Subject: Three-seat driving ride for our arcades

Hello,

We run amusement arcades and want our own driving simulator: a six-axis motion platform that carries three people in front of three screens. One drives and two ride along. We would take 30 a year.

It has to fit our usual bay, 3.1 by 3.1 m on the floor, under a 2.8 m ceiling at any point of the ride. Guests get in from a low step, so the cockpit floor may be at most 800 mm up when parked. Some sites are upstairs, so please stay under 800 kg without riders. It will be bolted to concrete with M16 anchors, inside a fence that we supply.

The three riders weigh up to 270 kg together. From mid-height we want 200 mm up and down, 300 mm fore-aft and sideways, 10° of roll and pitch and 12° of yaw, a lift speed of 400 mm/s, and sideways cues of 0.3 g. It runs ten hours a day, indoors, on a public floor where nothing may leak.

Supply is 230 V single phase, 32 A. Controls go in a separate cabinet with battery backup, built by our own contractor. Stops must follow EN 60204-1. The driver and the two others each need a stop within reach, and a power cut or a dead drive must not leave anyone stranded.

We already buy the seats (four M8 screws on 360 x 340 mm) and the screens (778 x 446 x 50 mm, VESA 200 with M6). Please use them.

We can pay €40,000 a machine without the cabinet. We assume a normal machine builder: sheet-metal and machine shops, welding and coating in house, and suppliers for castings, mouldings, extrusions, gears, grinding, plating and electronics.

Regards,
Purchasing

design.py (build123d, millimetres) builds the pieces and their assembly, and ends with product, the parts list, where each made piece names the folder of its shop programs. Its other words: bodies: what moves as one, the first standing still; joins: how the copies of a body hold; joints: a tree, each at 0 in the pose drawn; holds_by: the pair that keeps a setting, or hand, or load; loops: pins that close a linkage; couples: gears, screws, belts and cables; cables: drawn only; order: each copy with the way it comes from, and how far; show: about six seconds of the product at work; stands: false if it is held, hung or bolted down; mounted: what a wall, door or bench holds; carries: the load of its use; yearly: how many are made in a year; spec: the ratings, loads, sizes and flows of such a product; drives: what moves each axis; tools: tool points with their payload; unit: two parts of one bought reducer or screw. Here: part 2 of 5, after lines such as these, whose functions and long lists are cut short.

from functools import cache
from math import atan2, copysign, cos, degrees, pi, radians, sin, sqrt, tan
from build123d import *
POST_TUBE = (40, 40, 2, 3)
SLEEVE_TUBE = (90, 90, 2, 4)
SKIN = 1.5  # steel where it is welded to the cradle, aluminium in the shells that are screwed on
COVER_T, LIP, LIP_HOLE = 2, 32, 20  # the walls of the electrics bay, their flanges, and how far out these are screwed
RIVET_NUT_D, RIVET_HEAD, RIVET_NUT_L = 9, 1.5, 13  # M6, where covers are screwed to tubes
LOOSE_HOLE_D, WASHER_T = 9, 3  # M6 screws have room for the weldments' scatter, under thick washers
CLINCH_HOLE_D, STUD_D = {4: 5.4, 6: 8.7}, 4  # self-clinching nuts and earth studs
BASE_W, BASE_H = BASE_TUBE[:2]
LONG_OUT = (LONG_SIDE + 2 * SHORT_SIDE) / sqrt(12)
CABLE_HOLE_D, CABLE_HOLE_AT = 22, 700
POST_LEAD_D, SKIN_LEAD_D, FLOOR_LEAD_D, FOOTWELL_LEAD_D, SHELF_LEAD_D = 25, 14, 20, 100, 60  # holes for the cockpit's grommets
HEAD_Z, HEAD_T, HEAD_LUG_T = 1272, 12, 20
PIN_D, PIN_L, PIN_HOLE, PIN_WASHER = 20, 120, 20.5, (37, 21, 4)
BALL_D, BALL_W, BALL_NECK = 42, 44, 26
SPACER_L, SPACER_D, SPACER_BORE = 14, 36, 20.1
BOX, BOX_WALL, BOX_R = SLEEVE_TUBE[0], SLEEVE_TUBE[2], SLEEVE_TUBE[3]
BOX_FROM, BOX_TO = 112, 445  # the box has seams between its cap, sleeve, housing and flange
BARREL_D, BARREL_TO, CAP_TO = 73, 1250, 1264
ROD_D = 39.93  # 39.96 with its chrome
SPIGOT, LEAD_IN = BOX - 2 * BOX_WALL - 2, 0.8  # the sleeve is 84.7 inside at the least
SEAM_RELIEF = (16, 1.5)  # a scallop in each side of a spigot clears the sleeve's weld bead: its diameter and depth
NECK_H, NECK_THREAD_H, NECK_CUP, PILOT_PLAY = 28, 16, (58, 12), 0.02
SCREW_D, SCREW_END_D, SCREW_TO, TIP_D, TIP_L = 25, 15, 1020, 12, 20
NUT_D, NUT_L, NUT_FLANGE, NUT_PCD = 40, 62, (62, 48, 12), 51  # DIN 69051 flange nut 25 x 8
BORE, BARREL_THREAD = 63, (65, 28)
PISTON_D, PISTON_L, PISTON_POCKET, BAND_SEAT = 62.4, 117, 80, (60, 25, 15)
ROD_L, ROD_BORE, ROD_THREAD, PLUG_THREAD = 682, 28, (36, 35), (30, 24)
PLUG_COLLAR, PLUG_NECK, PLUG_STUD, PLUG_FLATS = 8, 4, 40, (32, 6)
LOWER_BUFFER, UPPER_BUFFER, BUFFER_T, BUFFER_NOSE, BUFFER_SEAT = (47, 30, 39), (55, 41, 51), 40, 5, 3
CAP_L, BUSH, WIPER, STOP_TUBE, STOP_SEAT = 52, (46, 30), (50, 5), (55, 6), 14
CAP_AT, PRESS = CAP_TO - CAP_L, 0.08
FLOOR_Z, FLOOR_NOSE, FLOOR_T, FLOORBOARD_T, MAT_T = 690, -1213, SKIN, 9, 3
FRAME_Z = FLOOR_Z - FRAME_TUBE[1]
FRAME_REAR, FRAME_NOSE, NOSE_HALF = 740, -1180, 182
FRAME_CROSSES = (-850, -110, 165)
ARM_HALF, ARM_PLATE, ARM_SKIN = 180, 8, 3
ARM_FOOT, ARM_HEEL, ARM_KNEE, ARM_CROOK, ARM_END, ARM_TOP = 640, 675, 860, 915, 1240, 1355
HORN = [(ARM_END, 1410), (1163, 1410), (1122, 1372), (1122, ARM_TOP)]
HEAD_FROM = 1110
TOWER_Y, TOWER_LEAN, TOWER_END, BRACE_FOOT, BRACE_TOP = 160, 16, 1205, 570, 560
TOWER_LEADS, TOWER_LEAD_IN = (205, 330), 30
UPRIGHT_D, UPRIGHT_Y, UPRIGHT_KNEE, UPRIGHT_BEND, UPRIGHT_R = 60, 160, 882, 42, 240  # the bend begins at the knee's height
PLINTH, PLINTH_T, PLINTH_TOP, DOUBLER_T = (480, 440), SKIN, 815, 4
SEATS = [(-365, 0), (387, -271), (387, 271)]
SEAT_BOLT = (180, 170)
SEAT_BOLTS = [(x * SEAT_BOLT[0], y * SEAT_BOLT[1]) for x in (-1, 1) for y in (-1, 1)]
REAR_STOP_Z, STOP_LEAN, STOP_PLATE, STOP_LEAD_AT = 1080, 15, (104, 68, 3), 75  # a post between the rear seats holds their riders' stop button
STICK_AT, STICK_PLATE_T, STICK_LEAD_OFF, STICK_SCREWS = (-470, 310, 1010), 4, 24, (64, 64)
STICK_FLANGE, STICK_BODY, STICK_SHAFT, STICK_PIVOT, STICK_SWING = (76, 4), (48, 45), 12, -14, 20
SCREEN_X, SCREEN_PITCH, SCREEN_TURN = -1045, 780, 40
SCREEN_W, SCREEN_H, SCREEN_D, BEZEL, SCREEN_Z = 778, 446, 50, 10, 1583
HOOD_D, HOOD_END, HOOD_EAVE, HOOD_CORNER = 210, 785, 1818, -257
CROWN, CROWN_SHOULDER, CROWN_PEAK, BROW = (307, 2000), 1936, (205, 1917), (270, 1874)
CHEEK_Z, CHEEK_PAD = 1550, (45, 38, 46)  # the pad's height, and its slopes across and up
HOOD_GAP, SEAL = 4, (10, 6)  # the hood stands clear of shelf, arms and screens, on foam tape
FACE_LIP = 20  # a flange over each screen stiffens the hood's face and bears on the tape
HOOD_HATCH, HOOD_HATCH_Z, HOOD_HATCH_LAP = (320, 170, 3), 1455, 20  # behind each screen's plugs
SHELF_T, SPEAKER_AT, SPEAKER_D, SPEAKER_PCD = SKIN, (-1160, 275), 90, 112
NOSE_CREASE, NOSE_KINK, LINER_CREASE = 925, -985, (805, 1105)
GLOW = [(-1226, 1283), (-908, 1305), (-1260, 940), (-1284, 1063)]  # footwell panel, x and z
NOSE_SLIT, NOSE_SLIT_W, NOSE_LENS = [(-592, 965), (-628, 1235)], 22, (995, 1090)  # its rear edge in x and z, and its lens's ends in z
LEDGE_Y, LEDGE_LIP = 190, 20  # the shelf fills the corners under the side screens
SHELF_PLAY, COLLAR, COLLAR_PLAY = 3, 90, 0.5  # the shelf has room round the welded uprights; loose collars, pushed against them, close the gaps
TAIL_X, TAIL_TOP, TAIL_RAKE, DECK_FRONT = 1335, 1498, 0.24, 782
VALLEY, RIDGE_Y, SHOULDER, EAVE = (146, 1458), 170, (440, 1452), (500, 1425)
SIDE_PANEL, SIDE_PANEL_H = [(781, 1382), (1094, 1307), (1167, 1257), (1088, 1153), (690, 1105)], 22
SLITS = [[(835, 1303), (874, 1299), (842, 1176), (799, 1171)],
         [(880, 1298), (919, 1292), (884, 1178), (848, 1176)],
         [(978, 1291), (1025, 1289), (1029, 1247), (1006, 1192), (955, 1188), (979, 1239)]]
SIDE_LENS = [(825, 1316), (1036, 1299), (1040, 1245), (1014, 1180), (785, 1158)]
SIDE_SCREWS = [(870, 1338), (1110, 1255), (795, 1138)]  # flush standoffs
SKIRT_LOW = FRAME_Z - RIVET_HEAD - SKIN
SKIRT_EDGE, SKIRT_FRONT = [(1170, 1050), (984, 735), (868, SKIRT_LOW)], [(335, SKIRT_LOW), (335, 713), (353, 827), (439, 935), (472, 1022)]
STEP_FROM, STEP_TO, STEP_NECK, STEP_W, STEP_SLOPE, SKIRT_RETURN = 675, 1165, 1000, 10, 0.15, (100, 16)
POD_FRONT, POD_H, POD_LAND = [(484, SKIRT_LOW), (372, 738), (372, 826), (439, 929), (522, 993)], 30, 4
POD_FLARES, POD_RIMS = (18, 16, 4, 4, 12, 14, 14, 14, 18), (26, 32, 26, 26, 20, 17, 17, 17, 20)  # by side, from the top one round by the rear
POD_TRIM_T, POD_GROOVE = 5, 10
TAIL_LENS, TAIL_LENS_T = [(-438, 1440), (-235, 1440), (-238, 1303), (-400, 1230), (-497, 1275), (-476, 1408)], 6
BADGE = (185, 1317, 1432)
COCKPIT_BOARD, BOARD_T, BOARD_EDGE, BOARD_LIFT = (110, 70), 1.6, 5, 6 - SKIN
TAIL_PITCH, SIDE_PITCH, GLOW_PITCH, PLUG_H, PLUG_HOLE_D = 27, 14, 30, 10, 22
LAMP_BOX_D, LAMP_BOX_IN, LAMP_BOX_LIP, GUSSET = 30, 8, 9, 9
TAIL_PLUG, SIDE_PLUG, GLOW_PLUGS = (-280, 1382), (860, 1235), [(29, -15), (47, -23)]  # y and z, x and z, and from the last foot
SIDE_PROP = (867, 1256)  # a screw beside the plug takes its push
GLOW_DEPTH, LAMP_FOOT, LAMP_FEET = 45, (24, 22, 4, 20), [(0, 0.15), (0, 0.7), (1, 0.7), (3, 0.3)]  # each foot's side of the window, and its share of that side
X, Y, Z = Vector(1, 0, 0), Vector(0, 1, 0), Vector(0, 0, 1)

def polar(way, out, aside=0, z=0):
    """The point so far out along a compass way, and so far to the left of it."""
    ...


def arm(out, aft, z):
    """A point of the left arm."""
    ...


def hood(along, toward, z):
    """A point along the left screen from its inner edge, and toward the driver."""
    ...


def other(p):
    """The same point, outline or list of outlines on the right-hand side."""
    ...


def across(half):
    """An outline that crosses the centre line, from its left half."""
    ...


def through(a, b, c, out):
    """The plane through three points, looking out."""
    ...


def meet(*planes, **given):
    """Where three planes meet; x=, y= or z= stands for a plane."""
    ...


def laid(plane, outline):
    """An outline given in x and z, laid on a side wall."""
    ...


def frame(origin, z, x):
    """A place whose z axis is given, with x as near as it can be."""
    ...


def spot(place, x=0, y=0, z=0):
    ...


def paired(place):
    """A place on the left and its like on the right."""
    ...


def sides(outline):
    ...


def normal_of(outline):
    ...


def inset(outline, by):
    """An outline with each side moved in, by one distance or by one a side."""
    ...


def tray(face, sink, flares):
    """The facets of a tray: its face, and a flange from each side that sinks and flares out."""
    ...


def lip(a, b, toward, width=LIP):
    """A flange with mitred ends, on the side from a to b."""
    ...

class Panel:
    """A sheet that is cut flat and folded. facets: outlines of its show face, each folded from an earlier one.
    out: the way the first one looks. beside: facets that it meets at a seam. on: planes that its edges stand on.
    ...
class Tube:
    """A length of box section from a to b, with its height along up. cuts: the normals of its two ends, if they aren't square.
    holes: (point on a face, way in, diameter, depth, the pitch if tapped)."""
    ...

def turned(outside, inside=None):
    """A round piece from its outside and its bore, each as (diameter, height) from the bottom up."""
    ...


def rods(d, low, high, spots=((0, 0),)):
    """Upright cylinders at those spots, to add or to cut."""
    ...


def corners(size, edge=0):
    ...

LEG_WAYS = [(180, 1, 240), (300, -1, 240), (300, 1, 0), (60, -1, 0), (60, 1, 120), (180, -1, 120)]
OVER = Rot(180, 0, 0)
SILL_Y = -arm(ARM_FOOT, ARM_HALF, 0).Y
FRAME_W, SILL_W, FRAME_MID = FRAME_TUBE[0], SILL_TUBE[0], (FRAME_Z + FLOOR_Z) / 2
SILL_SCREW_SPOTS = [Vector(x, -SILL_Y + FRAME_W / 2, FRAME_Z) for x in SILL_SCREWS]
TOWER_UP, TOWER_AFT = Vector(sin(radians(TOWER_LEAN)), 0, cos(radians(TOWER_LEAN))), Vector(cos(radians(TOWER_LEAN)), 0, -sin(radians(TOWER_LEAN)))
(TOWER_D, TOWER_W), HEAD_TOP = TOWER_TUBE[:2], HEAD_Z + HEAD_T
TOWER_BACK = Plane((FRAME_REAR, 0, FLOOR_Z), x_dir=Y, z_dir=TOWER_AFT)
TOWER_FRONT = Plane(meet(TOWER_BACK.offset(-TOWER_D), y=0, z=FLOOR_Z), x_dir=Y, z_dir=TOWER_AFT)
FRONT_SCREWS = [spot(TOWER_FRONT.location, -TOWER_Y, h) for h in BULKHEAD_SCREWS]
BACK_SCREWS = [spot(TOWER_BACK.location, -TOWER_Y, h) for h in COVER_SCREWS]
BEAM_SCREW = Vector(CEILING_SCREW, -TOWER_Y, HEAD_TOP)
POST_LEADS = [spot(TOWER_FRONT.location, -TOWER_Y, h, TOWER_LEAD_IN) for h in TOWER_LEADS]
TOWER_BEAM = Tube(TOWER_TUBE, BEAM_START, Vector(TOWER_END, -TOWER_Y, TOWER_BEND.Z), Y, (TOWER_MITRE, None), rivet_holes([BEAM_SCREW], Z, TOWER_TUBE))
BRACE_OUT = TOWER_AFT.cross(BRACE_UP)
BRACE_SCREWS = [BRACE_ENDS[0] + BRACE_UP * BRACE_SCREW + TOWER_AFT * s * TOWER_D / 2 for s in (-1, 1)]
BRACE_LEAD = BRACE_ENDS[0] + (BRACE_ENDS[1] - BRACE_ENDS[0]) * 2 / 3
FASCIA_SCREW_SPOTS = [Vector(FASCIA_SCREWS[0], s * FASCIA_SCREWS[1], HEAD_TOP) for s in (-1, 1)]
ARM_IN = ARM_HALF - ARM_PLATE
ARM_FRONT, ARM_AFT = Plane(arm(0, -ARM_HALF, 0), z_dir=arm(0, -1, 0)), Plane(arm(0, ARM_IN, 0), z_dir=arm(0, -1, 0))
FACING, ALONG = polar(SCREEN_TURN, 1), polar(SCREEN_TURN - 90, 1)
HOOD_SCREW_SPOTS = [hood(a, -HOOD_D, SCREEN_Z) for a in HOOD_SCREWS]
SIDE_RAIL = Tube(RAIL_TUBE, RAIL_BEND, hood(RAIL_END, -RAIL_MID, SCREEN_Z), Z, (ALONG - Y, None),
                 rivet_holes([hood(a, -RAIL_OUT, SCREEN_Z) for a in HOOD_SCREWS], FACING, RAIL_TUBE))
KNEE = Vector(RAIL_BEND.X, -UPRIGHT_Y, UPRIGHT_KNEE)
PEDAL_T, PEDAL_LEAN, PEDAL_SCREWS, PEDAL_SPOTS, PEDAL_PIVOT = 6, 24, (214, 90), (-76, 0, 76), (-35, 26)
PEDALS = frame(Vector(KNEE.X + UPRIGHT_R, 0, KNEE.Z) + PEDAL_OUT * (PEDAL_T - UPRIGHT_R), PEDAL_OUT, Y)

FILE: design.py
PEDAL_PLATE = Panel([[spot(PEDALS, x * (UPRIGHT_Y - UPRIGHT_D / 2), y * 62) for x, y in ((-1, -1), (1, -1), (1, 1), (-1, 1))]], X, PEDAL_T,
                    drills=[(spot(PEDALS, x, y), 6) for x, y in corners(PEDAL_SCREWS)])

# Floor, floorboard, mat and plinths
FLOOR_TOP = FLOOR_Z + FLOOR_T
FLOOR_REAR = meet(TOWER_FRONT, y=0, z=FLOOR_Z).X - 4
FLOOR_LEAD = Vector(-1085, 0, FLOOR_TOP)  # cables to the screens come up here, under the heel plate
HEEL, HEEL_H, HEEL_T = (116, 240), 24, 3
FLOOR_EARTH = frame(Vector(480, 0, FLOOR_Z), -Z, X)
STOP_FOOT = Vector(FRAME_CROSSES[2], 0, FLOOR_TOP)
FLOOR_LEADS = [Vector(x + 80, y / 3, FLOOR_TOP) for x, y in SEATS] + [STOP_FOOT + X * 75]  # to the seats and the rear stop button
STICK, STICK_FOOT = Pos(STICK_AT), Vector(*STICK_AT[:2], FLOOR_TOP)
STICK_LEAD, STICK_PLATE_OUTLINE = STICK_FOOT - X * STICK_LEAD_OFF, across([Vector(x, -BOX / 2) for x in (-BOX / 2, BOX / 2)])
STICK_POST = Tube(SLEEVE_TUBE, STICK_FOOT, spot(STICK, z=-STICK_PLATE_T), X)
STICK_PLATE = Panel([[spot(STICK, *p) for p in STICK_PLATE_OUTLINE]], Z, STICK_PLATE_T, rounds=[(spot(STICK, *p), BOX_R) for p in STICK_PLATE_OUTLINE],
                    holes=[(STICK.position, STICK_BODY[0] + 0.6)], drills=[(spot(STICK, x, y), 4) for x, y in corners(STICK_SCREWS)])
SEAT_PLACES = [Pos(x, y, PLINTH_TOP) for x, y in SEATS]
SEAT_BOLT_SPOTS = [seat * Pos(x, y, 0) for seat in SEAT_PLACES for x, y in SEAT_BOLTS]


def floor_outline(z, nose, rear):
    edge = [arm(ARM_FOOT - 3, -ARM_HALF - 3, z), arm(ARM_FOOT - 3, ARM_HALF - 1, z)]
    return across(nose + edge + [Vector(rear, edge[1].Y, z)])


def oblong(centre, length, width):
    return [centre + Vector(x * length / 2, y * width / 2) for x, y in ((-1, -1), (1, -1), (1, 1), (-1, 1))]


def plinth_outline(z, x=0, room=0):
    return across([Vector(x + s * (PLINTH[0] / 2 + room), -PLINTH[1] / 2 - room, z) for s in (-1, 1)])


FLOOR = Panel([floor_outline(FLOOR_TOP, [Vector(FLOOR_NOSE, -203, FLOOR_TOP), arm(ARM_FOOT + 20, -ARM_HALF - 3, FLOOR_TOP)], FLOOR_REAR)], Z, FLOOR_T,
              holes=[(Vector(p.position.X, p.position.Y, FLOOR_TOP), 20) for p in SEAT_BOLT_SPOTS] + [(p, FLOOR_LEAD_D) for p in FLOOR_LEADS + [STICK_LEAD]]
              + [(FLOOR_LEAD, FOOTWELL_LEAD_D), (FLOOR_EARTH.position, STUD_D)])


def floor_layer(under, t):
    z = FLOOR_TOP + under + t
    return Panel([floor_outline(z, [Vector(FLOOR_LEAD.X + HEEL[0] / 2 + 9, -254, z)], SEATS[1][0] - PLINTH[0] / 2 - 8)], Z, t,
                 windows=[plinth_outline(z, SEATS[0][0], 4), oblong(Vector(*STICK_AT[:2], z), BOX + 8, BOX + 8)])


FLOORBOARD, MAT = floor_layer(0, FLOORBOARD_T), floor_layer(FLOORBOARD_T, MAT_T)
HEEL_PLATE = Panel(tray(oblong(Vector(FLOOR_LEAD.X + 4, 0, FLOOR_TOP + HEEL_H), *HEEL), -Z * HEEL_H, [0] * 4)[:4], Z, HEEL_T)  # open toward the nose
DOUBLER = Panel([oblong(Vector(), *[side - 2 * bolt - 4 * PLINTH_T for side, bolt in zip(PLINTH, SEAT_BOLT)])], Z, DOUBLER_T, holes=[(Vector(), 9)])
PLINTH_BOX = Panel(tray(plinth_outline(0), Z * (FLOOR_TOP - PLINTH_TOP), [0] * 4), Z, PLINTH_T,
                   holes=[(Vector(x, y, 0), 9) for x, y in SEAT_BOLTS] + [(Vector(0, 0, 0), 40)])


# ---------------------------------------------------------------- nose
class Lamp:
    """A board of LEDs. place: its underside, with z toward the lens. lit: the patches in which its LEDs stand, at that pitch.
    Its plugs are on the underside. Points are given in space, and kept as the board's x and y."""

    def __init__(self, place, outline, screws, hole, plugs, lit, pitch):
        self.place, self.hole, self.pitch, self.given = place, hole, pitch, (outline, screws, plugs, lit)
        own = lambda points: [tuple(Plane(place).to_local_coords(p))[:2] for p in points]
        self.outline, self.screws, self.plugs, self.lit = own(outline), own(screws), own(plugs), [own(patch) for patch in lit]

    def at_screws(self, z):
        return [self.place * Pos(x, y, z) for x, y in self.screws]

    def at_plug(self, k=0, off=0):
        return spot(self.place, *self.plugs[k], -PLUG_H - off)

    def mirrored(self):
        outline, screws, plugs, lit = other(self.given)
        return Lamp(paired(self.place)[1], outline, screws, self.hole, plugs, lit, self.pitch)


SHELF_LOW = ARM_TOP - SHELF_T
SHELF_UNDER = Plane((0, 0, SHELF_LOW), z_dir=-Z)
HOOD_BACK = Plane(hood(0, -HOOD_D, 0), z_dir=-FACING)
CHIN, TEMPLE = Vector(FRAME_NOSE - 2, -NOSE_HALF - 2, FRAME_Z + 6), hood(HOOD_CORNER, -HOOD_D, SHELF_LOW)
NOSE_HEEL, NOSE_HIP, NOSE_TOP = arm(ARM_FOOT + 1.4, -ARM_HALF, CHIN.Z), arm(783, -ARM_HALF, NOSE_CREASE + 5), arm(940, -ARM_HALF, SHELF_LOW)
NOSE_WALL = through(hood(HOOD_CORNER, -HOOD_D, NOSE_CREASE), NOSE_HIP, NOSE_TOP, -Y)
NOSE_BROW, JOWL = meet(NOSE_WALL, HOOD_BACK, z=SHELF_LOW), meet(NOSE_WALL, x=NOSE_KINK, z=NOSE_CREASE + 15)
JAW = meet(through(CHIN, NOSE_HEEL, JOWL, -Y), x=TEMPLE.X, z=NOSE_CREASE)
NOSE_SIDE_FACETS = [[JOWL, NOSE_HIP, NOSE_TOP, NOSE_BROW], [JOWL, NOSE_HEEL, NOSE_HIP], [JAW, JOWL, NOSE_BROW], [JAW, CHIN, NOSE_HEEL, JOWL]]
NOSE_FRONT_FACETS = [across([JAW, TEMPLE]), across([CHIN, JAW]), [JAW, TEMPLE, NOSE_BROW], other([JAW, TEMPLE, NOSE_BROW])]
NOSE_FACETS = NOSE_SIDE_FACETS + other(NOSE_SIDE_FACETS) + NOSE_FRONT_FACETS
NOSE_SLIT_OUTLINE = laid(NOSE_WALL, NOSE_SLIT + [(x - NOSE_SLIT_W, z) for x, z in NOSE_SLIT[::-1]])
NOSE_JAW = Panel(NOSE_SIDE_FACETS[3:], -Y, beside=NOSE_FACETS)
LEFT_NOSE_SIDE = Panel(NOSE_SIDE_FACETS[:3], -Y, beside=NOSE_FACETS, on=[ARM_FRONT, SHELF_UNDER], windows=[NOSE_SLIT_OUTLINE])
RIGHT_NOSE_SIDE = LEFT_NOSE_SIDE.mirrored()
NOSE_FRONT = Panel(NOSE_FRONT_FACETS, -X, beside=NOSE_FACETS, on=[SHELF_UNDER])

# A liner inside each nose wall makes the light box behind the blue panel.
LINER_HEEL, LINER_HIP, LINER_TOP = arm(ARM_FOOT + 15, -ARM_HALF, FLOOR_TOP), arm(835, -ARM_HALF, 1262), arm(922, -ARM_HALF, SHELF_LOW)
LINER_KNEE, LINER_SHIN = arm(LINER_CREASE[0], -ARM_HALF, LINER_CREASE[1]), Vector(-1250, -245, 880)
LINER, LINER_LOW = through(LINER_KNEE, LINER_SHIN, LINER_HIP, Y), through(LINER_KNEE, LINER_SHIN, LINER_HEEL, Y)
LINER_STOPS = [p.offset(-SKIN) for p in (through(CHIN, JAW, other(JAW), -X), Plane(JAW, z_dir=-X), through(JAW, TEMPLE, NOSE_BROW, -X))]
LINER_FOLD, LINER_TOE = meet(LINER, x=-900, z=SHELF_LOW), meet(LINER, LINER_LOW, LINER_STOPS[0])
LINER_FACETS = [[LINER_KNEE, LINER_HIP, LINER_FOLD, meet(LINER, LINER_STOPS[1], z=SHELF_LOW), meet(LINER, *LINER_STOPS[:2]), LINER_TOE],
                [LINER_FOLD, LINER_HIP, LINER_TOP], [LINER_KNEE, LINER_TOE, meet(LINER_LOW, LINER_STOPS[0], z=FLOOR_TOP), LINER_HEEL]]
GLOW_T = 3
GLOW_OUTLINE = inset(laid(LINER, GLOW), -6)
GLOW_WINDOW = inset(GLOW_OUTLINE, 16)
GLOW_SCREWS = [p for k, p in enumerate(inset(GLOW_OUTLINE, 8)) if k < 3]
STOP_BUTTON = frame(other(meet(LINER, x=-690, z=1150)), other(LINER.z_dir), X)
LINER_LEAD = meet(LINER, x=-1335, z=930)
STOP_SCREWS, STOP_LEAD_D, TAPPING_HOLE_D = [(-42, 0), (42, 0)], 20, 2.7
STOP_UP = Vector(sin(radians(STOP_LEAN)), 0, cos(radians(STOP_LEAN)))
STOP_HEAD, STOP_LEAD = STOP_FOOT + STOP_UP * (REAR_STOP_Z - STOP_PLATE[2] - FLOOR_TOP) / STOP_UP.Z, STOP_FOOT + STOP_UP * STOP_LEAD_AT
REAR_STOP = Pos(STOP_HEAD.X, 0, REAR_STOP_Z)
STOP_GROMMET = frame(STOP_LEAD + Y.cross(STOP_UP) * POST_TUBE[0] / 2, Y.cross(STOP_UP), Y)
STOP_POST = Tube(POST_TUBE, STOP_FOOT, STOP_HEAD, Y, (Z, Z), [(STOP_GROMMET.position, STOP_UP.cross(Y), SKIN_LEAD_D, POST_TUBE[2], 0)])
STOP_PLATE_OUTLINE = oblong(REAR_STOP.position, *STOP_PLATE[:2])
REAR_STOP_PLATE = Panel([STOP_PLATE_OUTLINE], Z, STOP_PLATE[2], rounds=[(p, 20) for p in STOP_PLATE_OUTLINE], holes=[(REAR_STOP.position, STOP_LEAD_D)],
                        drills=[(spot(REAR_STOP, x, y), 4) for x, y in STOP_SCREWS])


def stop_holes(place):
    return [(spot(place, x, y), TAPPING_HOLE_D) for x, y in STOP_SCREWS] + [(place.position, STOP_LEAD_D)]


def liner(holes):
    return Panel(LINER_FACETS, Y, on=[ARM_FRONT, SHELF_UNDER, Plane((0, 0, FLOOR_TOP)), *LINER_STOPS], windows=[GLOW_WINDOW],
                 holes=[(p, TAPPING_HOLE_D) for p in GLOW_SCREWS] + [(LINER_LEAD, SKIN_LEAD_D)] + holes)


LEFT_LINER = liner([])
RIGHT_LINER = liner(stop_holes(paired(STOP_BUTTON)[1])).mirrored()
GLOW_PANEL = Panel([[p + LINER.z_dir * GLOW_T for p in GLOW_OUTLINE]], Y, GLOW_T, holes=[(p + LINER.z_dir * GLOW_T, 4) for p in GLOW_SCREWS])
NOSE_LENS_SIDES = [through(a, b, a + NOSE_WALL.z_dir, X) for a, b in sides(inset(NOSE_SLIT_OUTLINE, -4))[::2]]
NOSE_LENS_PLATE = Panel([[meet(NOSE_WALL.offset(GLOW_T), NOSE_LENS_SIDES[k // 2], z=z) for k, z in enumerate(NOSE_LENS + NOSE_LENS[::-1])]], -Y, GLOW_T)
NOSE_LIGHTS = paired(frame(sum(NOSE_LENS_PLATE.facets[0], Vector()) / 4 - NOSE_WALL.z_dir * GLOW_T, -NOSE_WALL.z_dir, NOSE_SLIT_OUTLINE[1] - NOSE_SLIT_OUTLINE[0]))


def on_window(k, share):
    """A place on the liner's back at the edge of its window, with x into the window."""
    a, b = sides(GLOW_WINDOW)[k]
    return frame(a + (b - a) * share - LINER.z_dir * SKIN, LINER.z_dir, normal_of(GLOW_WINDOW).cross(b - a))


def lamp_foot():
    """A stepped strip: its heel is welded behind the liner, and its toe carries the footwell's lamp, which goes in through the window."""
    width, heel, step, toe = LAMP_FOOT
    line = [(-heel, 0), (-step, 0), (-step, SKIN - GLOW_DEPTH), (toe, SKIN - GLOW_DEPTH)]
    facets = [[Vector(x, -width / 2, z), Vector(x, width / 2, z), Vector(u, width / 2, w), Vector(u, -width / 2, w)] for (x, z), (u, w) in zip(line, line[1:])]
    return Panel(facets, Z, holes=[(Vector(toe / 2 + 1, 0, SKIN - GLOW_DEPTH), TAPPING_HOLE_D)], reliefs={0: 0, 1: 0})


LAMP_FOOT_STRIP, LAMP_FOOT_PLACES = lamp_foot(), [on_window(*foot) for foot in LAMP_FEET]
LEFT_FOOTWELL_LAMP = Lamp(frame(sum(GLOW_WINDOW, Vector()) / 4 - LINER.z_dir * GLOW_DEPTH, LINER.z_dir, GLOW_WINDOW[1] - GLOW_WINDOW[0]), inset(GLOW_WINDOW, 3),
                          [spot(at, *LAMP_FOOT_STRIP.holes[0][0]) for at in LAMP_FOOT_PLACES], 3.7,
                          [spot(LAMP_FOOT_PLACES[3], *p) for p in GLOW_PLUGS], [inset(GLOW_WINDOW, 9)], GLOW_PITCH)
RIGHT_FOOTWELL_LAMP = LEFT_FOOTWELL_LAMP.mirrored()
SPEAKERS = [Pos(SPEAKER_AT[0], s * SPEAKER_AT[1], ARM_TOP) for s in (-1, 1)]
SPEAKER_SCREWS = [speaker * Pos(0, s * SPEAKER_PCD / 2, 0) for speaker in SPEAKERS for s in (-1, 1)]
SHELF_LEAD = Vector(TEMPLE.X + 50, 0, ARM_TOP)
SHELF_EARTH = frame(Vector(TEMPLE.X + 50, -80, ARM_TOP), Z, -Y)
LEDGE = [Vector(SCREEN_X, -LEDGE_Y, ARM_TOP) * (1 - share) + (LINER_TOP + Z * SHELF_T) * share for share in (0, 0.75, 1)]
LEDGE_LIPS = [lip(*LEDGE[:2], -Z, LEDGE_LIP), lip(*other(LEDGE[:2]), -Z, LEDGE_LIP)]
SHELF_RIM = [hood(540, -HOOD_D, ARM_TOP), TEMPLE + Z * SHELF_T]
SHELF = Panel([across(LEDGE + [arm(ARM_END - 5, -ARM_HALF, ARM_TOP)] + SHELF_RIM)] + LEDGE_LIPS, Z, SHELF_T,
              holes=[(p.position, SPEAKER_D) for p in SPEAKERS] + [(p.position, CLINCH_HOLE_D[4]) for p in SPEAKER_SCREWS]
              + [(SHELF_LEAD, SHELF_LEAD_D), (SHELF_EARTH.position, STUD_D)] + [(Vector(KNEE.X, s * UPRIGHT_Y, ARM_TOP), UPRIGHT_D + 2 * SHELF_PLAY) for s in (-1, 1)])

# ---------------------------------------------------------------- hood
FACE_LOW, HOOD_LOW, CHEEK_IN = SCREEN_Z + SCREEN_H / 2 + HOOD_GAP, ARM_TOP + HOOD_GAP, ARM_IN - HOOD_GAP
CROWN_TOP, CROWN_SIDE, HOOD_BROW = Vector(SCREEN_X, -CROWN[0], CROWN[1]), hood(0, 0, CROWN_SHOULDER), hood(BROW[0], 0, BROW[1])
EAVE_FRONT, EAVE_END, FACE_END = hood(HOOD_CORNER, -HOOD_D, HOOD_EAVE), hood(HOOD_END, -HOOD_D, HOOD_EAVE), hood(HOOD_END, 0, HOOD_EAVE)
PEAK = meet(through(CROWN_TOP, CROWN_SIDE, EAVE_FRONT, Z), y=-CROWN_PEAK[0], z=CROWN_PEAK[1])

HEM_FRONT, CHEEK_BACK, CHEEK_FACE, CHEEK_HEM = hood(HOOD_CORNER, -HOOD_D, HOOD_LOW), hood(HOOD_END, -HOOD_D, CHEEK_Z), hood(HOOD_END, 0, CHEEK_Z), hood(HOOD_END, -HOOD_D, 1290)
CROWN_FLANK = [CROWN_TOP, PEAK, EAVE_FRONT, CROWN_SIDE]
CROWN_FACETS = [across([CROWN_TOP, PEAK]), CROWN_FLANK, other(CROWN_FLANK)]
FRONT_FACETS = [across([EAVE_FRONT, HEM_FRONT]), across([PEAK, EAVE_FRONT])]
WING_FACETS = [[CROWN_SIDE, EAVE_FRONT, EAVE_END], [CROWN_SIDE, EAVE_END, HOOD_BROW], [HOOD_BROW, EAVE_END, FACE_END]]
WALL_FACET = [EAVE_FRONT, EAVE_END, CHEEK_BACK, CHEEK_HEM, hood(610, -HOOD_D, CHEEK_HEM.Z), hood(545, -HOOD_D, HOOD_LOW), HEM_FRONT]
FACE_SIDE = [hood(0, 0, FACE_LOW), CROWN_SIDE, HOOD_BROW, FACE_END, hood(HOOD_END, 0, FACE_LOW)]
FACE_FACETS = [across([hood(0, 0, FACE_LOW), CROWN_SIDE, CROWN_TOP]), FACE_SIDE, other(FACE_SIDE)]
PAD_FLARES = CHEEK_PAD[:0:-1] * 2
PAD_FACETS = tray([p + ALONG * CHEEK_PAD[0] for p in inset([EAVE_END, FACE_END, CHEEK_FACE, CHEEK_BACK], PAD_FLARES)], -ALONG * CHEEK_PAD[0], PAD_FLARES)


def cheek_facets():
    """The cover over an arm's head: a slope, with the outer wall, a ledge, a chamfer and the inner wall folded from it."""
    aft, (tip, ridge, chamfer, foot) = CHEEK_FACE.dot(arm(0, 1, 0)), [arm(r, CHEEK_IN, z) for r, z in HORN]
    rise = arm(0, aft - CHEEK_IN, CHEEK_Z - tip.Z)
    corner = meet(through(CHEEK_BACK, CHEEK_HEM, tip, -Y), Plane(CHEEK_FACE, z_dir=arm(0, 1, 0)), z=CHEEK_Z)
    return [[corner, ridge + rise, ridge, tip], [CHEEK_BACK, corner, tip, arm(ARM_END, CHEEK_IN, HEAD_Z), CHEEK_HEM],
            [CHEEK_BACK, CHEEK_FACE, ridge + rise, corner], [ridge + rise, chamfer + rise, chamfer, ridge],
            [chamfer + rise, arm(HORN[3][0], aft, HOOD_LOW), foot + Z * HOOD_GAP, chamfer]]


CHEEK_FACETS = cheek_facets()
HOOD_LEFT = WING_FACETS + [WALL_FACET] + PAD_FACETS + CHEEK_FACETS
HOOD_FACETS = CROWN_FACETS + FRONT_FACETS + FACE_FACETS + HOOD_LEFT + other(HOOD_LEFT)
HOOD_CROWN = Panel(CROWN_FACETS, Z, beside=HOOD_FACETS)
HOOD_EARTH = frame(Vector(HEM_FRONT.X + SKIN, -190, ARM_TOP + 70), X, -Y)
HOOD_HATCHES = [frame(Vector(HEM_FRONT.X, 0, HOOD_HATCH_Z), -X, Y)] + paired(frame(hood(SCREEN_PITCH / 2, -HOOD_D, HOOD_HATCH_Z), -FACING, ALONG))
HOOD_HATCH_SCREWS = corners(HOOD_HATCH, HOOD_HATCH_LAP / 2)
HOOD_HATCH_PLATE = Panel([oblong(Z * HOOD_HATCH[2], *HOOD_HATCH[:2])], Z, HOOD_HATCH[2], holes=[(Vector(x, y, HOOD_HATCH[2]), 4) for x, y in HOOD_HATCH_SCREWS])
HATCH_OPENINGS = [[spot(at, *p) for p in inset(oblong(Vector(), *HOOD_HATCH[:2]), HOOD_HATCH_LAP)] for at in HOOD_HATCHES]
HATCH_HOLES = [[(spot(at, x, y), TAPPING_HOLE_D) for x, y in HOOD_HATCH_SCREWS] for at in HOOD_HATCHES]
HOOD_FRONT = Panel(FRONT_FACETS, -X, beside=HOOD_FACETS, holes=[(HOOD_EARTH.position, STUD_D)] + HATCH_HOLES[0], windows=HATCH_OPENINGS[:1])
FACE_LIPS = [lip(FACE_SIDE[0], end, toward, FACE_LIP) for end, toward in ((other(FACE_SIDE[0]), -X), (FACE_SIDE[-1], -FACING))]
HOOD_FACE = Panel(FACE_FACETS + FACE_LIPS + other(FACE_LIPS[1:]), X, beside=HOOD_FACETS)
HOOD_BROW_PLATE = Panel(WING_FACETS[2:], Z, beside=HOOD_FACETS, rounds=[(EAVE_END, 3)])
LEFT_HOOD_WING = Panel(WING_FACETS[:2], Z, beside=HOOD_FACETS, rounds=[(inset(WING_FACETS[0], 1)[0], 14)])
RIGHT_HOOD_WING = LEFT_HOOD_WING.mirrored(start=2)
HOOD_WALL = Panel([WALL_FACET], -FACING, beside=HOOD_FACETS, holes=[(p, LOOSE_HOLE_D) for p in HOOD_SCREW_SPOTS] + HATCH_HOLES[1], windows=HATCH_OPENINGS[1:2])
LEFT_HOOD_PAD = Panel(PAD_FACETS, ALONG, beside=HOOD_FACETS + [[FACE_END, CHEEK_FACE, hood(0, 0, CHEEK_Z)]])
RIGHT_HOOD_PAD = LEFT_HOOD_PAD.mirrored()
LEFT_CHEEK = Panel(CHEEK_FACETS, Z, beside=HOOD_FACETS, on=[ARM_AFT.offset(HOOD_GAP)])
RIGHT_CHEEK = LEFT_CHEEK.mirrored()
RIM_T = 8
CROWN_RIM = Panel([[p + X * RIM_T for p in inset(FACE_FACETS[0], [9, 3, 3, 3, 9, 0]) + inset(FACE_FACETS[0], [27, 21, 18, 21, 27, 0])[::-1]]], X, RIM_T)

# ---------------------------------------------------------------- tail
FASCIA = Plane((TAIL_X, 0, TAIL_TOP), x_dir=Y, z_dir=(1, 0, -TAIL_RAKE))
VALLEY_END, RIDGE_END, SHOULDER_END, EAVE_TAIL, FASCIA_SIDE, FASCIA_TIP, FASCIA_LIP = [
    meet(FASCIA, y=-y, z=z) for y, z in (VALLEY, (RIDGE_Y, TAIL_TOP), SHOULDER, EAVE, (535, 1262), (400, 1200), (220, HEAD_TOP))]
VALLEY_START, RIDGE_START = [Vector(DECK_FRONT, p.Y, p.Z) for p in (VALLEY_END, RIDGE_END)]
DECK = through(RIDGE_START, RIDGE_END, SHOULDER_END, Z)
SHOULDER_START = meet(DECK, x=DECK_FRONT, y=-520)
CHAMFER = through(SHOULDER_START, SHOULDER_END, EAVE_TAIL, Z)
EAVE_START = meet(CHAMFER, x=767, y=-562)
FLANK = through(EAVE_START, EAVE_TAIL, FASCIA_SIDE, -Y)
SKIRT = Plane((0, -SILL_Y - SKIN - 0.5, 0), z_dir=-Y)
SKIRT_TIP, SKIRT_KNEE, SKIRT_HEEL, SKIRT_NOTCH, SKIRT_TOE, *SKIRT_BOW = laid(SKIRT, SKIRT_EDGE + [(FRAME_REAR - 60, SKIRT_LOW)] + SKIRT_FRONT)
FLANK_START, SKIRT_START, STEP_START = meet(FLANK, x=672, z=1085), meet(FLANK, SKIRT, z=1062), meet(FLANK, SKIRT, x=STEP_FROM)
STEP, SKIRT_BACK = through(STEP_START, SKIRT_TIP, SKIRT_TIP + Y + Z * STEP_SLOPE, Z), through(SKIRT_TIP, SKIRT_KNEE, SKIRT_TIP + Y, X)
STEP_END, TIP_IN = meet(STEP, FLANK, x=STEP_TO), meet(STEP, SKIRT_BACK, SKIRT.offset(-SKIRT_RETURN[0]))
BAND_IN = meet(STEP, through(FASCIA_SIDE, FASCIA_TIP, STEP_END, X), y=TIP_IN.Y)
DECK_LEFT = [[VALLEY_START, VALLEY_END, RIDGE_END, RIDGE_START], [RIDGE_START, RIDGE_END, SHOULDER_END, SHOULDER_START]]
DECK_FACETS = [across([VALLEY_START, VALLEY_END])] + DECK_LEFT + other(DECK_LEFT)
FLANK_FACETS = [[EAVE_START, EAVE_TAIL, FASCIA_SIDE, STEP_END, STEP_START, SKIRT_START, FLANK_START], [SHOULDER_START, SHOULDER_END, EAVE_TAIL, EAVE_START],
                [FASCIA_SIDE, STEP_END, BAND_IN, FASCIA_TIP]]
SKIRT_FACETS = [[STEP_START, SKIRT_TIP, SKIRT_KNEE, SKIRT_HEEL, SKIRT_NOTCH, SKIRT_TOE, *SKIRT_BOW, SKIRT_START],
                [SKIRT_TOE, SKIRT_NOTCH, SKIRT_NOTCH + Y * FRAME_W, SKIRT_TOE + Y * FRAME_W],
                [STEP_START, SKIRT_TIP, TIP_IN, meet(STEP, FLANK.offset(-SKIN), x=STEP_NECK), meet(STEP, FLANK.offset(-SKIN), SKIRT.offset(-STEP_W)),
                 meet(STEP, SKIRT.offset(-STEP_W), x=STEP_FROM)]]
RETURN_FACET = [SKIRT_TIP, SKIRT_KNEE, SKIRT_KNEE + Y * SKIRT_RETURN[1], TIP_IN]
TAIL_LEFT = FLANK_FACETS + SKIRT_FACETS + [RETURN_FACET]
FASCIA_FACETS = [across([VALLEY_END, RIDGE_END, SHOULDER_END, EAVE_TAIL, FASCIA_SIDE, FASCIA_TIP, FASCIA_LIP]),
                 across([FASCIA_LIP, Vector(TOWER_END + 10, FASCIA_LIP.Y, HEAD_TOP)])]
TAIL_FACETS = DECK_FACETS + FASCIA_FACETS + TAIL_LEFT + other(TAIL_LEFT)
LENS_OUTLINE = [meet(FASCIA, y=y, z=z) for y, z in TAIL_LENS]
LAMP_BOX_FLOOR = [p - FASCIA.z_dir * (LAMP_BOX_D + SKIN) for p in inset(LENS_OUTLINE, LAMP_BOX_IN)]
LAMP_BOX_SCREWS = {k: p for k, p in enumerate(inset(LAMP_BOX_FLOOR, LAMP_BOX_LIP + 3)) if k in (0, 1, 2, 4)}


def lamp_box_window():
    """The box is open at the back but for a lip, with a gusset in each corner that has a screw. The lamp's board closes it."""
    lip_edge, window = inset(LAMP_BOX_FLOOR, LAMP_BOX_LIP), []
    for k, p in enumerate(lip_edge):
        if k not in LAMP_BOX_SCREWS:
            window.append(p)
            continue
        inward = LAMP_BOX_SCREWS[k] - p
        window += [p + (q - p) * (inward.length + GUSSET) / (q - p).dot(inward.normalized()) for q in (lip_edge[k - 1], lip_edge[k + 1])]
    return window


LAMP_BOX_WINDOW, TAIL_LAMP_BACK = lamp_box_window(), FASCIA.offset(-LAMP_BOX_D - SKIN - BOARD_T)
LEFT_TAIL_LAMP = Lamp(frame(meet(TAIL_LAMP_BACK, y=TAIL_PLUG[0], z=TAIL_PLUG[1]), FASCIA.z_dir, Y), inset(LAMP_BOX_FLOOR, 3), list(LAMP_BOX_SCREWS.values()), 4.3,
                      [meet(TAIL_LAMP_BACK, y=TAIL_PLUG[0], z=TAIL_PLUG[1])], [inset(LAMP_BOX_WINDOW, 5)], TAIL_PITCH)
RIGHT_TAIL_LAMP = LEFT_TAIL_LAMP.mirrored()
TAIL_EARTH = frame(Vector(880, 100, VALLEY[1] - SKIN), -Z, Y)
SIDE_FACE = FLANK.offset(SIDE_PANEL_H)
SIDE_STANDOFFS = laid(SIDE_FACE, SIDE_SCREWS)
SIDE_LAMP_OUTLINE, (SIDE_LEAD,) = laid(SIDE_FACE, SIDE_LENS), laid(SIDE_FACE, [SIDE_PLUG])
LEFT_SIDE_LAMP = Lamp(frame(SIDE_LEAD + FLANK.z_dir * (BOARD_LIFT - SIDE_PANEL_H), FLANK.z_dir, -X), SIDE_LAMP_OUTLINE,
                      [p for k, p in enumerate(inset(SIDE_LAMP_OUTLINE, BOARD_EDGE)) if k != 2] + laid(SIDE_FACE, [SIDE_PROP]), 3.2,
                      [SIDE_LEAD], [inset(laid(SIDE_FACE, slit), 4) for slit in SLITS], SIDE_PITCH)
RIGHT_SIDE_LAMP = LEFT_SIDE_LAMP.mirrored()
SKIRT_INSIDE, FLANK_INSIDE, CHAMFER_INSIDE, DECK_INSIDE = [p.offset(-SKIN - COVER_T - gap) for p, gap in ((SKIRT, RIVET_HEAD), (FLANK, RIVET_HEAD), (CHAMFER, 3), (DECK, 4))]
STEP_NOTCH = [STEP.offset(-8), FLANK_INSIDE.offset(-5), STEP.offset(12)]  # the bay's walls pass the step's seam
TAIL_INSIDE = [SKIRT_INSIDE, *STEP_NOTCH, FLANK_INSIDE, CHAMFER_INSIDE, DECK_INSIDE]
BULKHEAD_FACE, COVER_FACE = TOWER_FRONT.offset(-RIVET_HEAD - COVER_T), TOWER_BACK.offset(RIVET_HEAD + COVER_T)


def tail_section(face, last):
    """The left half of the tail's inside, from the floor to where the wall `last` begins."""
    walls = TAIL_INSIDE[:TAIL_INSIDE.index(last) + 1]
    return [meet(face, SKIRT_INSIDE, z=FLOOR_Z + 6)] + [meet(face, *pair) for pair in zip(walls, walls[1:])]


def edge_screws(face, heights):
    """Where a wall of the bay is screwed to skirt and flank: the rivet nuts' heads. Pod and side panel hide their ends."""
    return [frame(meet(face, wall.offset(-SKIN - RIVET_HEAD), z=z), -wall.z_dir, X) for wall, z in zip((SKIRT, FLANK), heights)]


BULKHEAD_EDGE, COVER_EDGE = edge_screws(BULKHEAD_FACE.offset(-LIP_HOLE), (930, 1330)), edge_screws(COVER_FACE.offset(LIP_HOLE), (860, 1145))
TAIL_VALLEY = Panel(DECK_FACETS[:1], Z, beside=TAIL_FACETS, holes=[(TAIL_EARTH.position, STUD_D)])
LEFT_TAIL_DECK = Panel(DECK_LEFT[::-1], Z, beside=TAIL_FACETS)
RIGHT_TAIL_DECK = LEFT_TAIL_DECK.mirrored()
TAIL_FASCIA = Panel(FASCIA_FACETS, X, beside=TAIL_FACETS, windows=[inset(LENS_OUTLINE, 10), other(inset(LENS_OUTLINE, 10))],
                    holes=[(p, CLINCH_HOLE_D[6]) for p in FASCIA_SCREW_SPOTS])
EDGE_HOLES = [(spot(at, z=-RIVET_HEAD), RIVET_NUT_D) for at in BULKHEAD_EDGE + COVER_EDGE]
LEFT_TAIL_SIDE = Panel(FLANK_FACETS, -Y, beside=TAIL_FACETS, on=[STEP],
                       holes=[(at.position, 4.2) for at in LEFT_SIDE_LAMP.at_screws(-BOARD_LIFT)] + [(SIDE_LEAD - FLANK.z_dir * SIDE_PANEL_H, PLUG_HOLE_D)]
                       + EDGE_HOLES[1::2] + [(p - FLANK.z_dir * SIDE_PANEL_H, 4.5) for p in SIDE_STANDOFFS])
RIGHT_TAIL_SIDE = LEFT_TAIL_SIDE.mirrored()
LEFT_SKIRT = Panel(SKIRT_FACETS, -Y, beside=TAIL_FACETS, holes=EDGE_HOLES[::2] + [(p - Z * (RIVET_HEAD + SKIN), LOOSE_HOLE_D) for p in SILL_SCREW_SPOTS])
RIGHT_SKIRT = LEFT_SKIRT.mirrored()
RETURN_STRIP = Panel([RETURN_FACET], X, beside=TAIL_FACETS)
TRIM_LINE = across([meet(SKIRT, x=SKIRT_TOE.X, z=FLOOR_Z + 10), *SKIRT_BOW, SKIRT_START, FLANK_START, EAVE_START, SHOULDER_START, RIDGE_START, VALLEY_START])
LEFT_LAMP_BOX = Panel(tray(LAMP_BOX_FLOOR, FASCIA.z_dir * LAMP_BOX_D, [2] * 6), -X, on=[FASCIA.offset(-SKIN)],
                      holes=[(p, CLINCH_HOLE_D[4]) for p in LAMP_BOX_SCREWS.values()], windows=[LAMP_BOX_WINDOW])
RIGHT_LAMP_BOX = LEFT_LAMP_BOX.mirrored()
TAIL_LENS_PLATE = Panel([[p + FASCIA.z_dir * TAIL_LENS_T for p in LENS_OUTLINE]], X, TAIL_LENS_T)
BADGE_PLATE = Panel([across([meet(FASCIA.offset(3), y=-BADGE[0], z=z) for z in BADGE[1:]])], X, 3)
LEFT_SIDE_PANEL = Panel(tray(laid(SIDE_FACE, SIDE_PANEL), -FLANK.z_dir * SIDE_PANEL_H, (16, 16, 16, 6, 2)), -Y, on=[FLANK],
                        windows=[laid(SIDE_FACE, slit) for slit in SLITS], holes=[(p, 7.1) for p in SIDE_STANDOFFS], reliefs={3: 12})
RIGHT_SIDE_PANEL = LEFT_SIDE_PANEL.mirrored()
SIDE_LENS_PLATE = Panel([laid(SIDE_FACE.offset(-SKIN), SIDE_LENS)], -Y, 3)
POD = inset([STEP_START, *laid(SKIRT, SKIRT_EDGE + POD_FRONT)], [POD_LAND + flare for flare in POD_FLARES])
POD_FACE, POD_TRIM = ([p - Y * height for p in POD] for height in (POD_H, POD_H + POD_TRIM_T))
POD_FACETS = tray(POD_FACE, Y * POD_H, POD_FLARES)  # the long walls are folded from the face; one strip runs round the nose
LEFT_POD, LEFT_POD_NOSE = (Panel(facets, -Y, beside=POD_FACETS, on=[SKIRT]) for facets in (POD_FACETS[:-len(POD_FRONT)], POD_FACETS[-len(POD_FRONT):]))
RIGHT_POD, RIGHT_POD_NOSE = LEFT_POD.mirrored(), LEFT_POD_NOSE.mirrored()
POD_RIM_PLATE = Panel([inset(POD_TRIM, 3)], -Y, POD_TRIM_T, windows=[inset(POD_TRIM, POD_RIMS)])
POD_PLATE = Panel([inset(POD_TRIM, [rim + POD_GROOVE for rim in POD_RIMS])], -Y, POD_TRIM_T)

# Between the bulkhead and the rear cover stand the cockpit's electrics
BAY, BAY_D = TOWER_FRONT.offset(-RIVET_HEAD).location, TOWER_D + 2 * RIVET_HEAD
# One hatch opens the whole bay. Its fan blows in over the computer, and the air leaves by the ceiling
HATCH, HATCH_AT, HATCH_EDGE, HATCH_LAP, SIDE_WINDOW_TOP = (784, 490), 330, 12, 27, 300
HATCH_PLACE = BAY * Pos(0, HATCH_AT, BAY_D + 2 * COVER_T)
HATCH_SCREWS = [HATCH_PLACE * Pos(x, y) for x, y in corners(HATCH, HATCH_EDGE) + corners((224, HATCH[1]), HATCH_EDGE) + [(s * (HATCH[0] / 2 - HATCH_EDGE), 60) for s in (-1, 1)]]
FAN, FAN_SCREWS, FAN_AT = (120, 25), corners((105, 105)), -120
FAN_PLACE = HATCH_PLACE * Pos(0, FAN_AT, -COVER_T) * OVER
VENTS, VENT_W, VENT_PITCH, INLET_L, OUTLET_L = 11, 6, 10, 92, 240
BULKHEAD_EARTH, COVER_EARTH, HATCH_EARTH = BAY * Pos(-110, 100, 0), BAY * Pos(-110, 70, BAY_D) * OVER, HATCH_PLACE * Pos(-100, -150, -COVER_T) * OVER * Rot(0, 0, -90)
# Each unit: its place on the bulkhead, its case, and where the screws stand along its two mounting flanges.
UNITS = {"Computer": ((0, 335), (200, 190, 50), (-75, 75)), "Power supply": ((277, TOWER_LEADS[0]), (129, 97, 30), (0,)),
         "Amplifier": ((-277, TOWER_LEADS[0]), (120, 80, 32), (0,)), "Mains block": ((0, 145), (140, 55, 45), (0,))}
UNIT_FLANGE = (16, 2)
UNIT_HOLES = {name: [(s * (case[0] + UNIT_FLANGE[0]) / 2, y) for s in (-1, 1) for y in rows] for name, (at, case, rows) in UNITS.items()}
UNIT_SCREWS = [BAY * Pos(*UNITS[name][0]) * Pos(x, y) for name, spots in UNIT_HOLES.items() for x, y in spots]
COCKPIT_BOARD_AT = (0, 490)
COCKPIT_BOARD_PLACE = BAY * Pos(*COCKPIT_BOARD_AT, BOARD_LIFT + SKIN - COVER_T)
COCKPIT_BOARD_HOLES = corners(COCKPIT_BOARD, BOARD_EDGE)
COCKPIT_STANDOFFS = [COCKPIT_BOARD_PLACE * Pos(x, y, -BOARD_LIFT - SKIN) for x, y in COCKPIT_BOARD_HOLES]


def side_lips(section, toward):
    """The flanges of a wall of the bay that lie along skirt and flank, on the left."""
    return [lip(*section[k:k + 2], toward - wall.z_dir * toward.dot(wall.z_dir)) for k, wall in ((0, SKIRT), (1 + len(STEP_NOTCH), FLANK))]


def vents(place, length):
    return [[spot(place, *p) for p in oblong(Y * VENT_PITCH * (k - (VENTS - 1) / 2), length, VENT_W)] for k in range(VENTS)]


BULKHEAD_LEFT = tail_section(BULKHEAD_FACE, DECK_INSIDE) + [meet(BULKHEAD_FACE, DECK_INSIDE, y=-RIDGE_Y - 10), meet(BULKHEAD_FACE, y=-VALLEY[0] - 8, z=VALLEY[1] - 8)]
BULKHEAD_LIPS = side_lips(BULKHEAD_LEFT, -X) + [lip(*BULKHEAD_LEFT[-3:-1], -X)]
BULKHEAD = Panel([across(BULKHEAD_LEFT), lip(*across(BULKHEAD_LEFT[-1:]), -X)] + BULKHEAD_LIPS + other(BULKHEAD_LIPS), -X, COVER_T,
                 holes=[(p, LOOSE_HOLE_D) for p in across(FRONT_SCREWS + BRACE_SCREWS[:1] + [at.position for at in BULKHEAD_EDGE])]
                 + [(p.position, CLINCH_HOLE_D[4]) for p in UNIT_SCREWS] + [(p.position, 4.2) for p in COCKPIT_STANDOFFS] + [(BULKHEAD_EARTH.position, STUD_D)])
CEILING_Z = HEAD_TOP - RIVET_HEAD - COVER_T
COVER_TOP, CEILING_END = meet(COVER_FACE, FLANK_INSIDE, z=CEILING_Z), meet(FLANK_INSIDE.offset(-4), x=HEAD_FROM - 25, z=CEILING_Z)
COVER_LEFT = tail_section(COVER_FACE, FLANK_INSIDE) + [COVER_TOP]
COVER_FACETS, COVER_LIPS = [across(COVER_LEFT), across([COVER_TOP, CEILING_END])], side_lips(COVER_LEFT, X)
CEILING = Panel(COVER_FACETS[1:], -Z, COVER_T, beside=COVER_FACETS, holes=[(p, LOOSE_HOLE_D) for p in across([BEAM_SCREW])],
                windows=vents(frame(Vector((COVER_TOP.X + CEILING_END.X) / 2, 0, CEILING_Z), -Z, Y), OUTLET_L))
REAR_COVER = Panel([COVER_FACETS[0], lip(*across(COVER_LEFT[:1]), TOWER_AFT)] + COVER_LIPS + other(COVER_LIPS), X, COVER_T, beside=COVER_FACETS,
                   holes=[(p, LOOSE_HOLE_D) for p in across(BACK_SCREWS + BRACE_SCREWS[1:] + [at.position for at in COVER_EDGE])]
                   + [(p.position, CLINCH_HOLE_D[4]) for p in HATCH_SCREWS] + [(COVER_EARTH.position, STUD_D)],
                   windows=[[spot(HATCH_PLACE, x, y) for x, y in ((a, HATCH_LAP - HATCH[1] / 2), (b, HATCH_LAP - HATCH[1] / 2), (b, top), (a, top))] for a, b, top in
                            [(30 - TOWER_Y, TOWER_Y - 30, HATCH[1] / 2 - HATCH_LAP)]
                            + [(s * (TOWER_Y + 30), s * (HATCH[0] / 2 - HATCH_LAP), SIDE_WINDOW_TOP - HATCH_AT) for s in (-1, 1)]])
BAY_HATCH = Panel([[spot(HATCH_PLACE, *p) for p in oblong(Vector(), *HATCH)]], X, COVER_T, windows=vents(FAN_PLACE, INLET_L),
                  holes=[(p, 4.5) for p in [at.position for at in HATCH_SCREWS] + [spot(FAN_PLACE, x, y) for x, y in FAN_SCREWS]] + [(HATCH_EARTH.position, STUD_D)])

TAIL_LAMPS, SIDE_LAMPS, FOOTWELL_LAMPS = [LEFT_TAIL_LAMP, RIGHT_TAIL_LAMP], [LEFT_SIDE_LAMP, RIGHT_SIDE_LAMP], [LEFT_FOOTWELL_LAMP, RIGHT_FOOTWELL_LAMP]
STANDOFFS = [at for lamp in SIDE_LAMPS for at in lamp.at_screws(-BOARD_LIFT - SKIN)] + COCKPIT_STANDOFFS
SIDE_POSTS = [q for hand in zip(*[paired(frame(p, -FLANK.z_dir, X)) for p in SIDE_STANDOFFS]) for q in hand]
GLOW_SCREW_PLACES = [q for hand in zip(*[paired(frame(p + LINER.z_dir * GLOW_T, LINER.z_dir, X)) for p in GLOW_SCREWS]) for q in hand]
EARTHS, EARTH_SHEETS = [FLOOR_EARTH, SHELF_EARTH, HOOD_EARTH, TAIL_EARTH, BULKHEAD_EARTH, COVER_EARTH, HATCH_EARTH], [SKIN] * 4 + [COVER_T] * 3
SKIN_GROMMETS = paired(frame(LINER_LEAD, LINER.z_dir, X + Z))
# Posts 1-8, braces 9-12
POST_GROMMETS = [frame(p + out * s * TOWER_W / 2, out * s, X) for p, out in [(p, Y) for p in POST_LEADS + other(POST_LEADS)]
                 + [(BRACE_LEAD, BRACE_OUT), other([BRACE_LEAD, BRACE_OUT])] for s in (-1, 1)]
TOWER_PLUGS, RAIL_PLUGS = paired(frame(spot(TOWER_BEAM.place, TOWER_BEAM.length), X, Z)), paired(frame(spot(SIDE_RAIL.place, SIDE_RAIL.length), ALONG, FACING))
GROMMETS = [frame(polar(compass, LONG_OUT - BASE_W, -hand * CABLE_HOLE_AT, BASE_H / 2), polar(compass, -1), Z) for side, hand, compass in LEG_WAYS]


# ---------------------------------------------------------------- pieces of the legs, made
# Turned pieces: outside and bore as (diameter, height), from the end nearer the foot.
SPACER_OUT = [(SPACER_D, 0), (SPACER_D, 3), (BALL_NECK, SPACER_L)]
SPACER_IN = [(SPACER_BORE + 1, 0), (SPACER_BORE, 0.5), (SPACER_BORE, SPACER_L - 0.3), (SPACER_BORE + 0.6, SPACER_L)]
PISTON_OUT = [(PISTON_D - 2, 0), (PISTON_D, 1), (PISTON_D, BAND_SEAT[1]), (BAND_SEAT[0], BAND_SEAT[1]), (BAND_SEAT[0], sum(BAND_SEAT[1:])),
              (PISTON_D, sum(BAND_SEAT[1:])), (PISTON_D, PISTON_L - 1), (PISTON_D - 2, PISTON_L)]
PISTON_IN = [(NUT_D + 1, 0), (NUT_D, 0.5), (NUT_D, PISTON_POCKET), (ROD_THREAD[0], PISTON_POCKET), (ROD_THREAD[0], PISTON_L)]
RELIEF = 3  # width of a thread's relief
ROD_OUT = [(ROD_THREAD[0] - 2, 0), (ROD_THREAD[0], 1), (ROD_THREAD[0], ROD_THREAD[1] - RELIEF), (ROD_THREAD[0] - 2.2, ROD_THREAD[1] - RELIEF),
           (ROD_THREAD[0] - 2.2, ROD_THREAD[1]), (ROD_D, ROD_THREAD[1]), (ROD_D, ROD_L - 1), (ROD_D - 2, ROD_L)]
ROD_RELIEF_AT = ROD_L - PLUG_THREAD[1] - 2
ROD_IN = [(ROD_BORE + 2, 0), (ROD_BORE, 1), (ROD_BORE, ROD_RELIEF_AT - RELIEF), (PLUG_THREAD[0] + 0.4, ROD_RELIEF_AT - RELIEF),
          (PLUG_THREAD[0] + 0.4, ROD_RELIEF_AT), (PLUG_THREAD[0], ROD_RELIEF_AT), (PLUG_THREAD[0], ROD_L)]
STUD_AT = PLUG_COLLAR + PLUG_NECK
PLUG_TOP = STUD_AT + PLUG_STUD

PLUG_OUT = [(PLUG_THREAD[0] - 2, -PLUG_THREAD[1]), (PLUG_THREAD[0], 1 - PLUG_THREAD[1]), (PLUG_THREAD[0], -RELIEF), (PLUG_THREAD[0] - 2.2, -RELIEF),
            (PLUG_THREAD[0] - 2.2, 0), (39.6, 0), (39.6, PLUG_COLLAR - 1), (37.6, PLUG_COLLAR), (PIN_D - 2.2, PLUG_COLLAR), (PIN_D - 2.2, STUD_AT),
            (PIN_D, STUD_AT), (PIN_D, PLUG_TOP - 1.5), (PIN_D - 3, PLUG_TOP)]
BARREL_L = BARREL_TO - BOX_TO
BARREL_RELIEF_AT, BARREL_RELIEF_D, BARREL_FOOT_THREAD = BARREL_L - BARREL_THREAD[1], BARREL_THREAD[0] + 0.4, NECK_THREAD_H + 1
BARREL_MOUTH = [(BARREL_THREAD[0], 0), (BARREL_THREAD[0], BARREL_FOOT_THREAD), (BARREL_RELIEF_D, BARREL_FOOT_THREAD),
                (BARREL_RELIEF_D, BARREL_FOOT_THREAD + RELIEF), (BORE, BARREL_FOOT_THREAD + RELIEF)]
BARREL_IN = [*BARREL_MOUTH, (BORE, BARREL_RELIEF_AT - RELIEF), (BARREL_RELIEF_D, BARREL_RELIEF_AT - RELIEF), (BARREL_RELIEF_D, BARREL_RELIEF_AT),
             (BARREL_THREAD[0], BARREL_RELIEF_AT), (BARREL_THREAD[0], BARREL_L)]
CAP_SHOULDER, CAP_PILOT = BARREL_TO - CAP_AT, 12
CAP_OUT = [(BORE - 2, 0), (BORE - 0.05, 1), (BORE - 0.05, CAP_PILOT), (BARREL_THREAD[0], CAP_PILOT + 1.2), (BARREL_THREAD[0], CAP_SHOULDER - RELIEF),
           (BARREL_THREAD[0] - 2.2, CAP_SHOULDER - RELIEF), (BARREL_THREAD[0] - 2.2, CAP_SHOULDER), (BARREL_D, CAP_SHOULDER), (BARREL_D, CAP_L - 1.5), (BARREL_D - 3, CAP_L)]
CAP_IN = [(STOP_TUBE[0] + 1.2, 0), (STOP_TUBE[0] + 0.2, 0.5), (STOP_TUBE[0] + 0.2, STOP_SEAT), (BUSH[0] + 1, STOP_SEAT), (BUSH[0], STOP_SEAT + 0.5), (BUSH[0], STOP_SEAT + BUSH[1]),
          (41, STOP_SEAT + BUSH[1]), (41, CAP_L - WIPER[1]), (WIPER[0], CAP_L - WIPER[1]), (WIPER[0], CAP_L - 0.5), (WIPER[0] + 1, CAP_L)]
TIP_OUT = [(ROD_BORE - 2.2, 0), (ROD_BORE - 0.2, 1), (ROD_BORE - 0.2, TIP_L - 2), (ROD_BORE - 4.2, TIP_L)]  # the rod is honed inside to H8
PILLAR_TAP, BOLT_TAP, NUT_TAP = 17, 18, 16  # depths of thread
LOWER_BUFFER_OUT, UPPER_BUFFER_OUT = ([(d, 0), (d, BUFFER_T - BUFFER_NOSE), (nose, BUFFER_T)] for d, bore, nose in (LOWER_BUFFER, UPPER_BUFFER))


def make_joint_spacer():
    return turned(SPACER_OUT, SPACER_IN)


def seam_reliefs(low, high):
    d, depth = SEAM_RELIEF
    return rods(d, low, high, [tuple(polar(compass, (SPIGOT + d) / 2 - depth))[:2] for compass in range(0, 360, 90)])
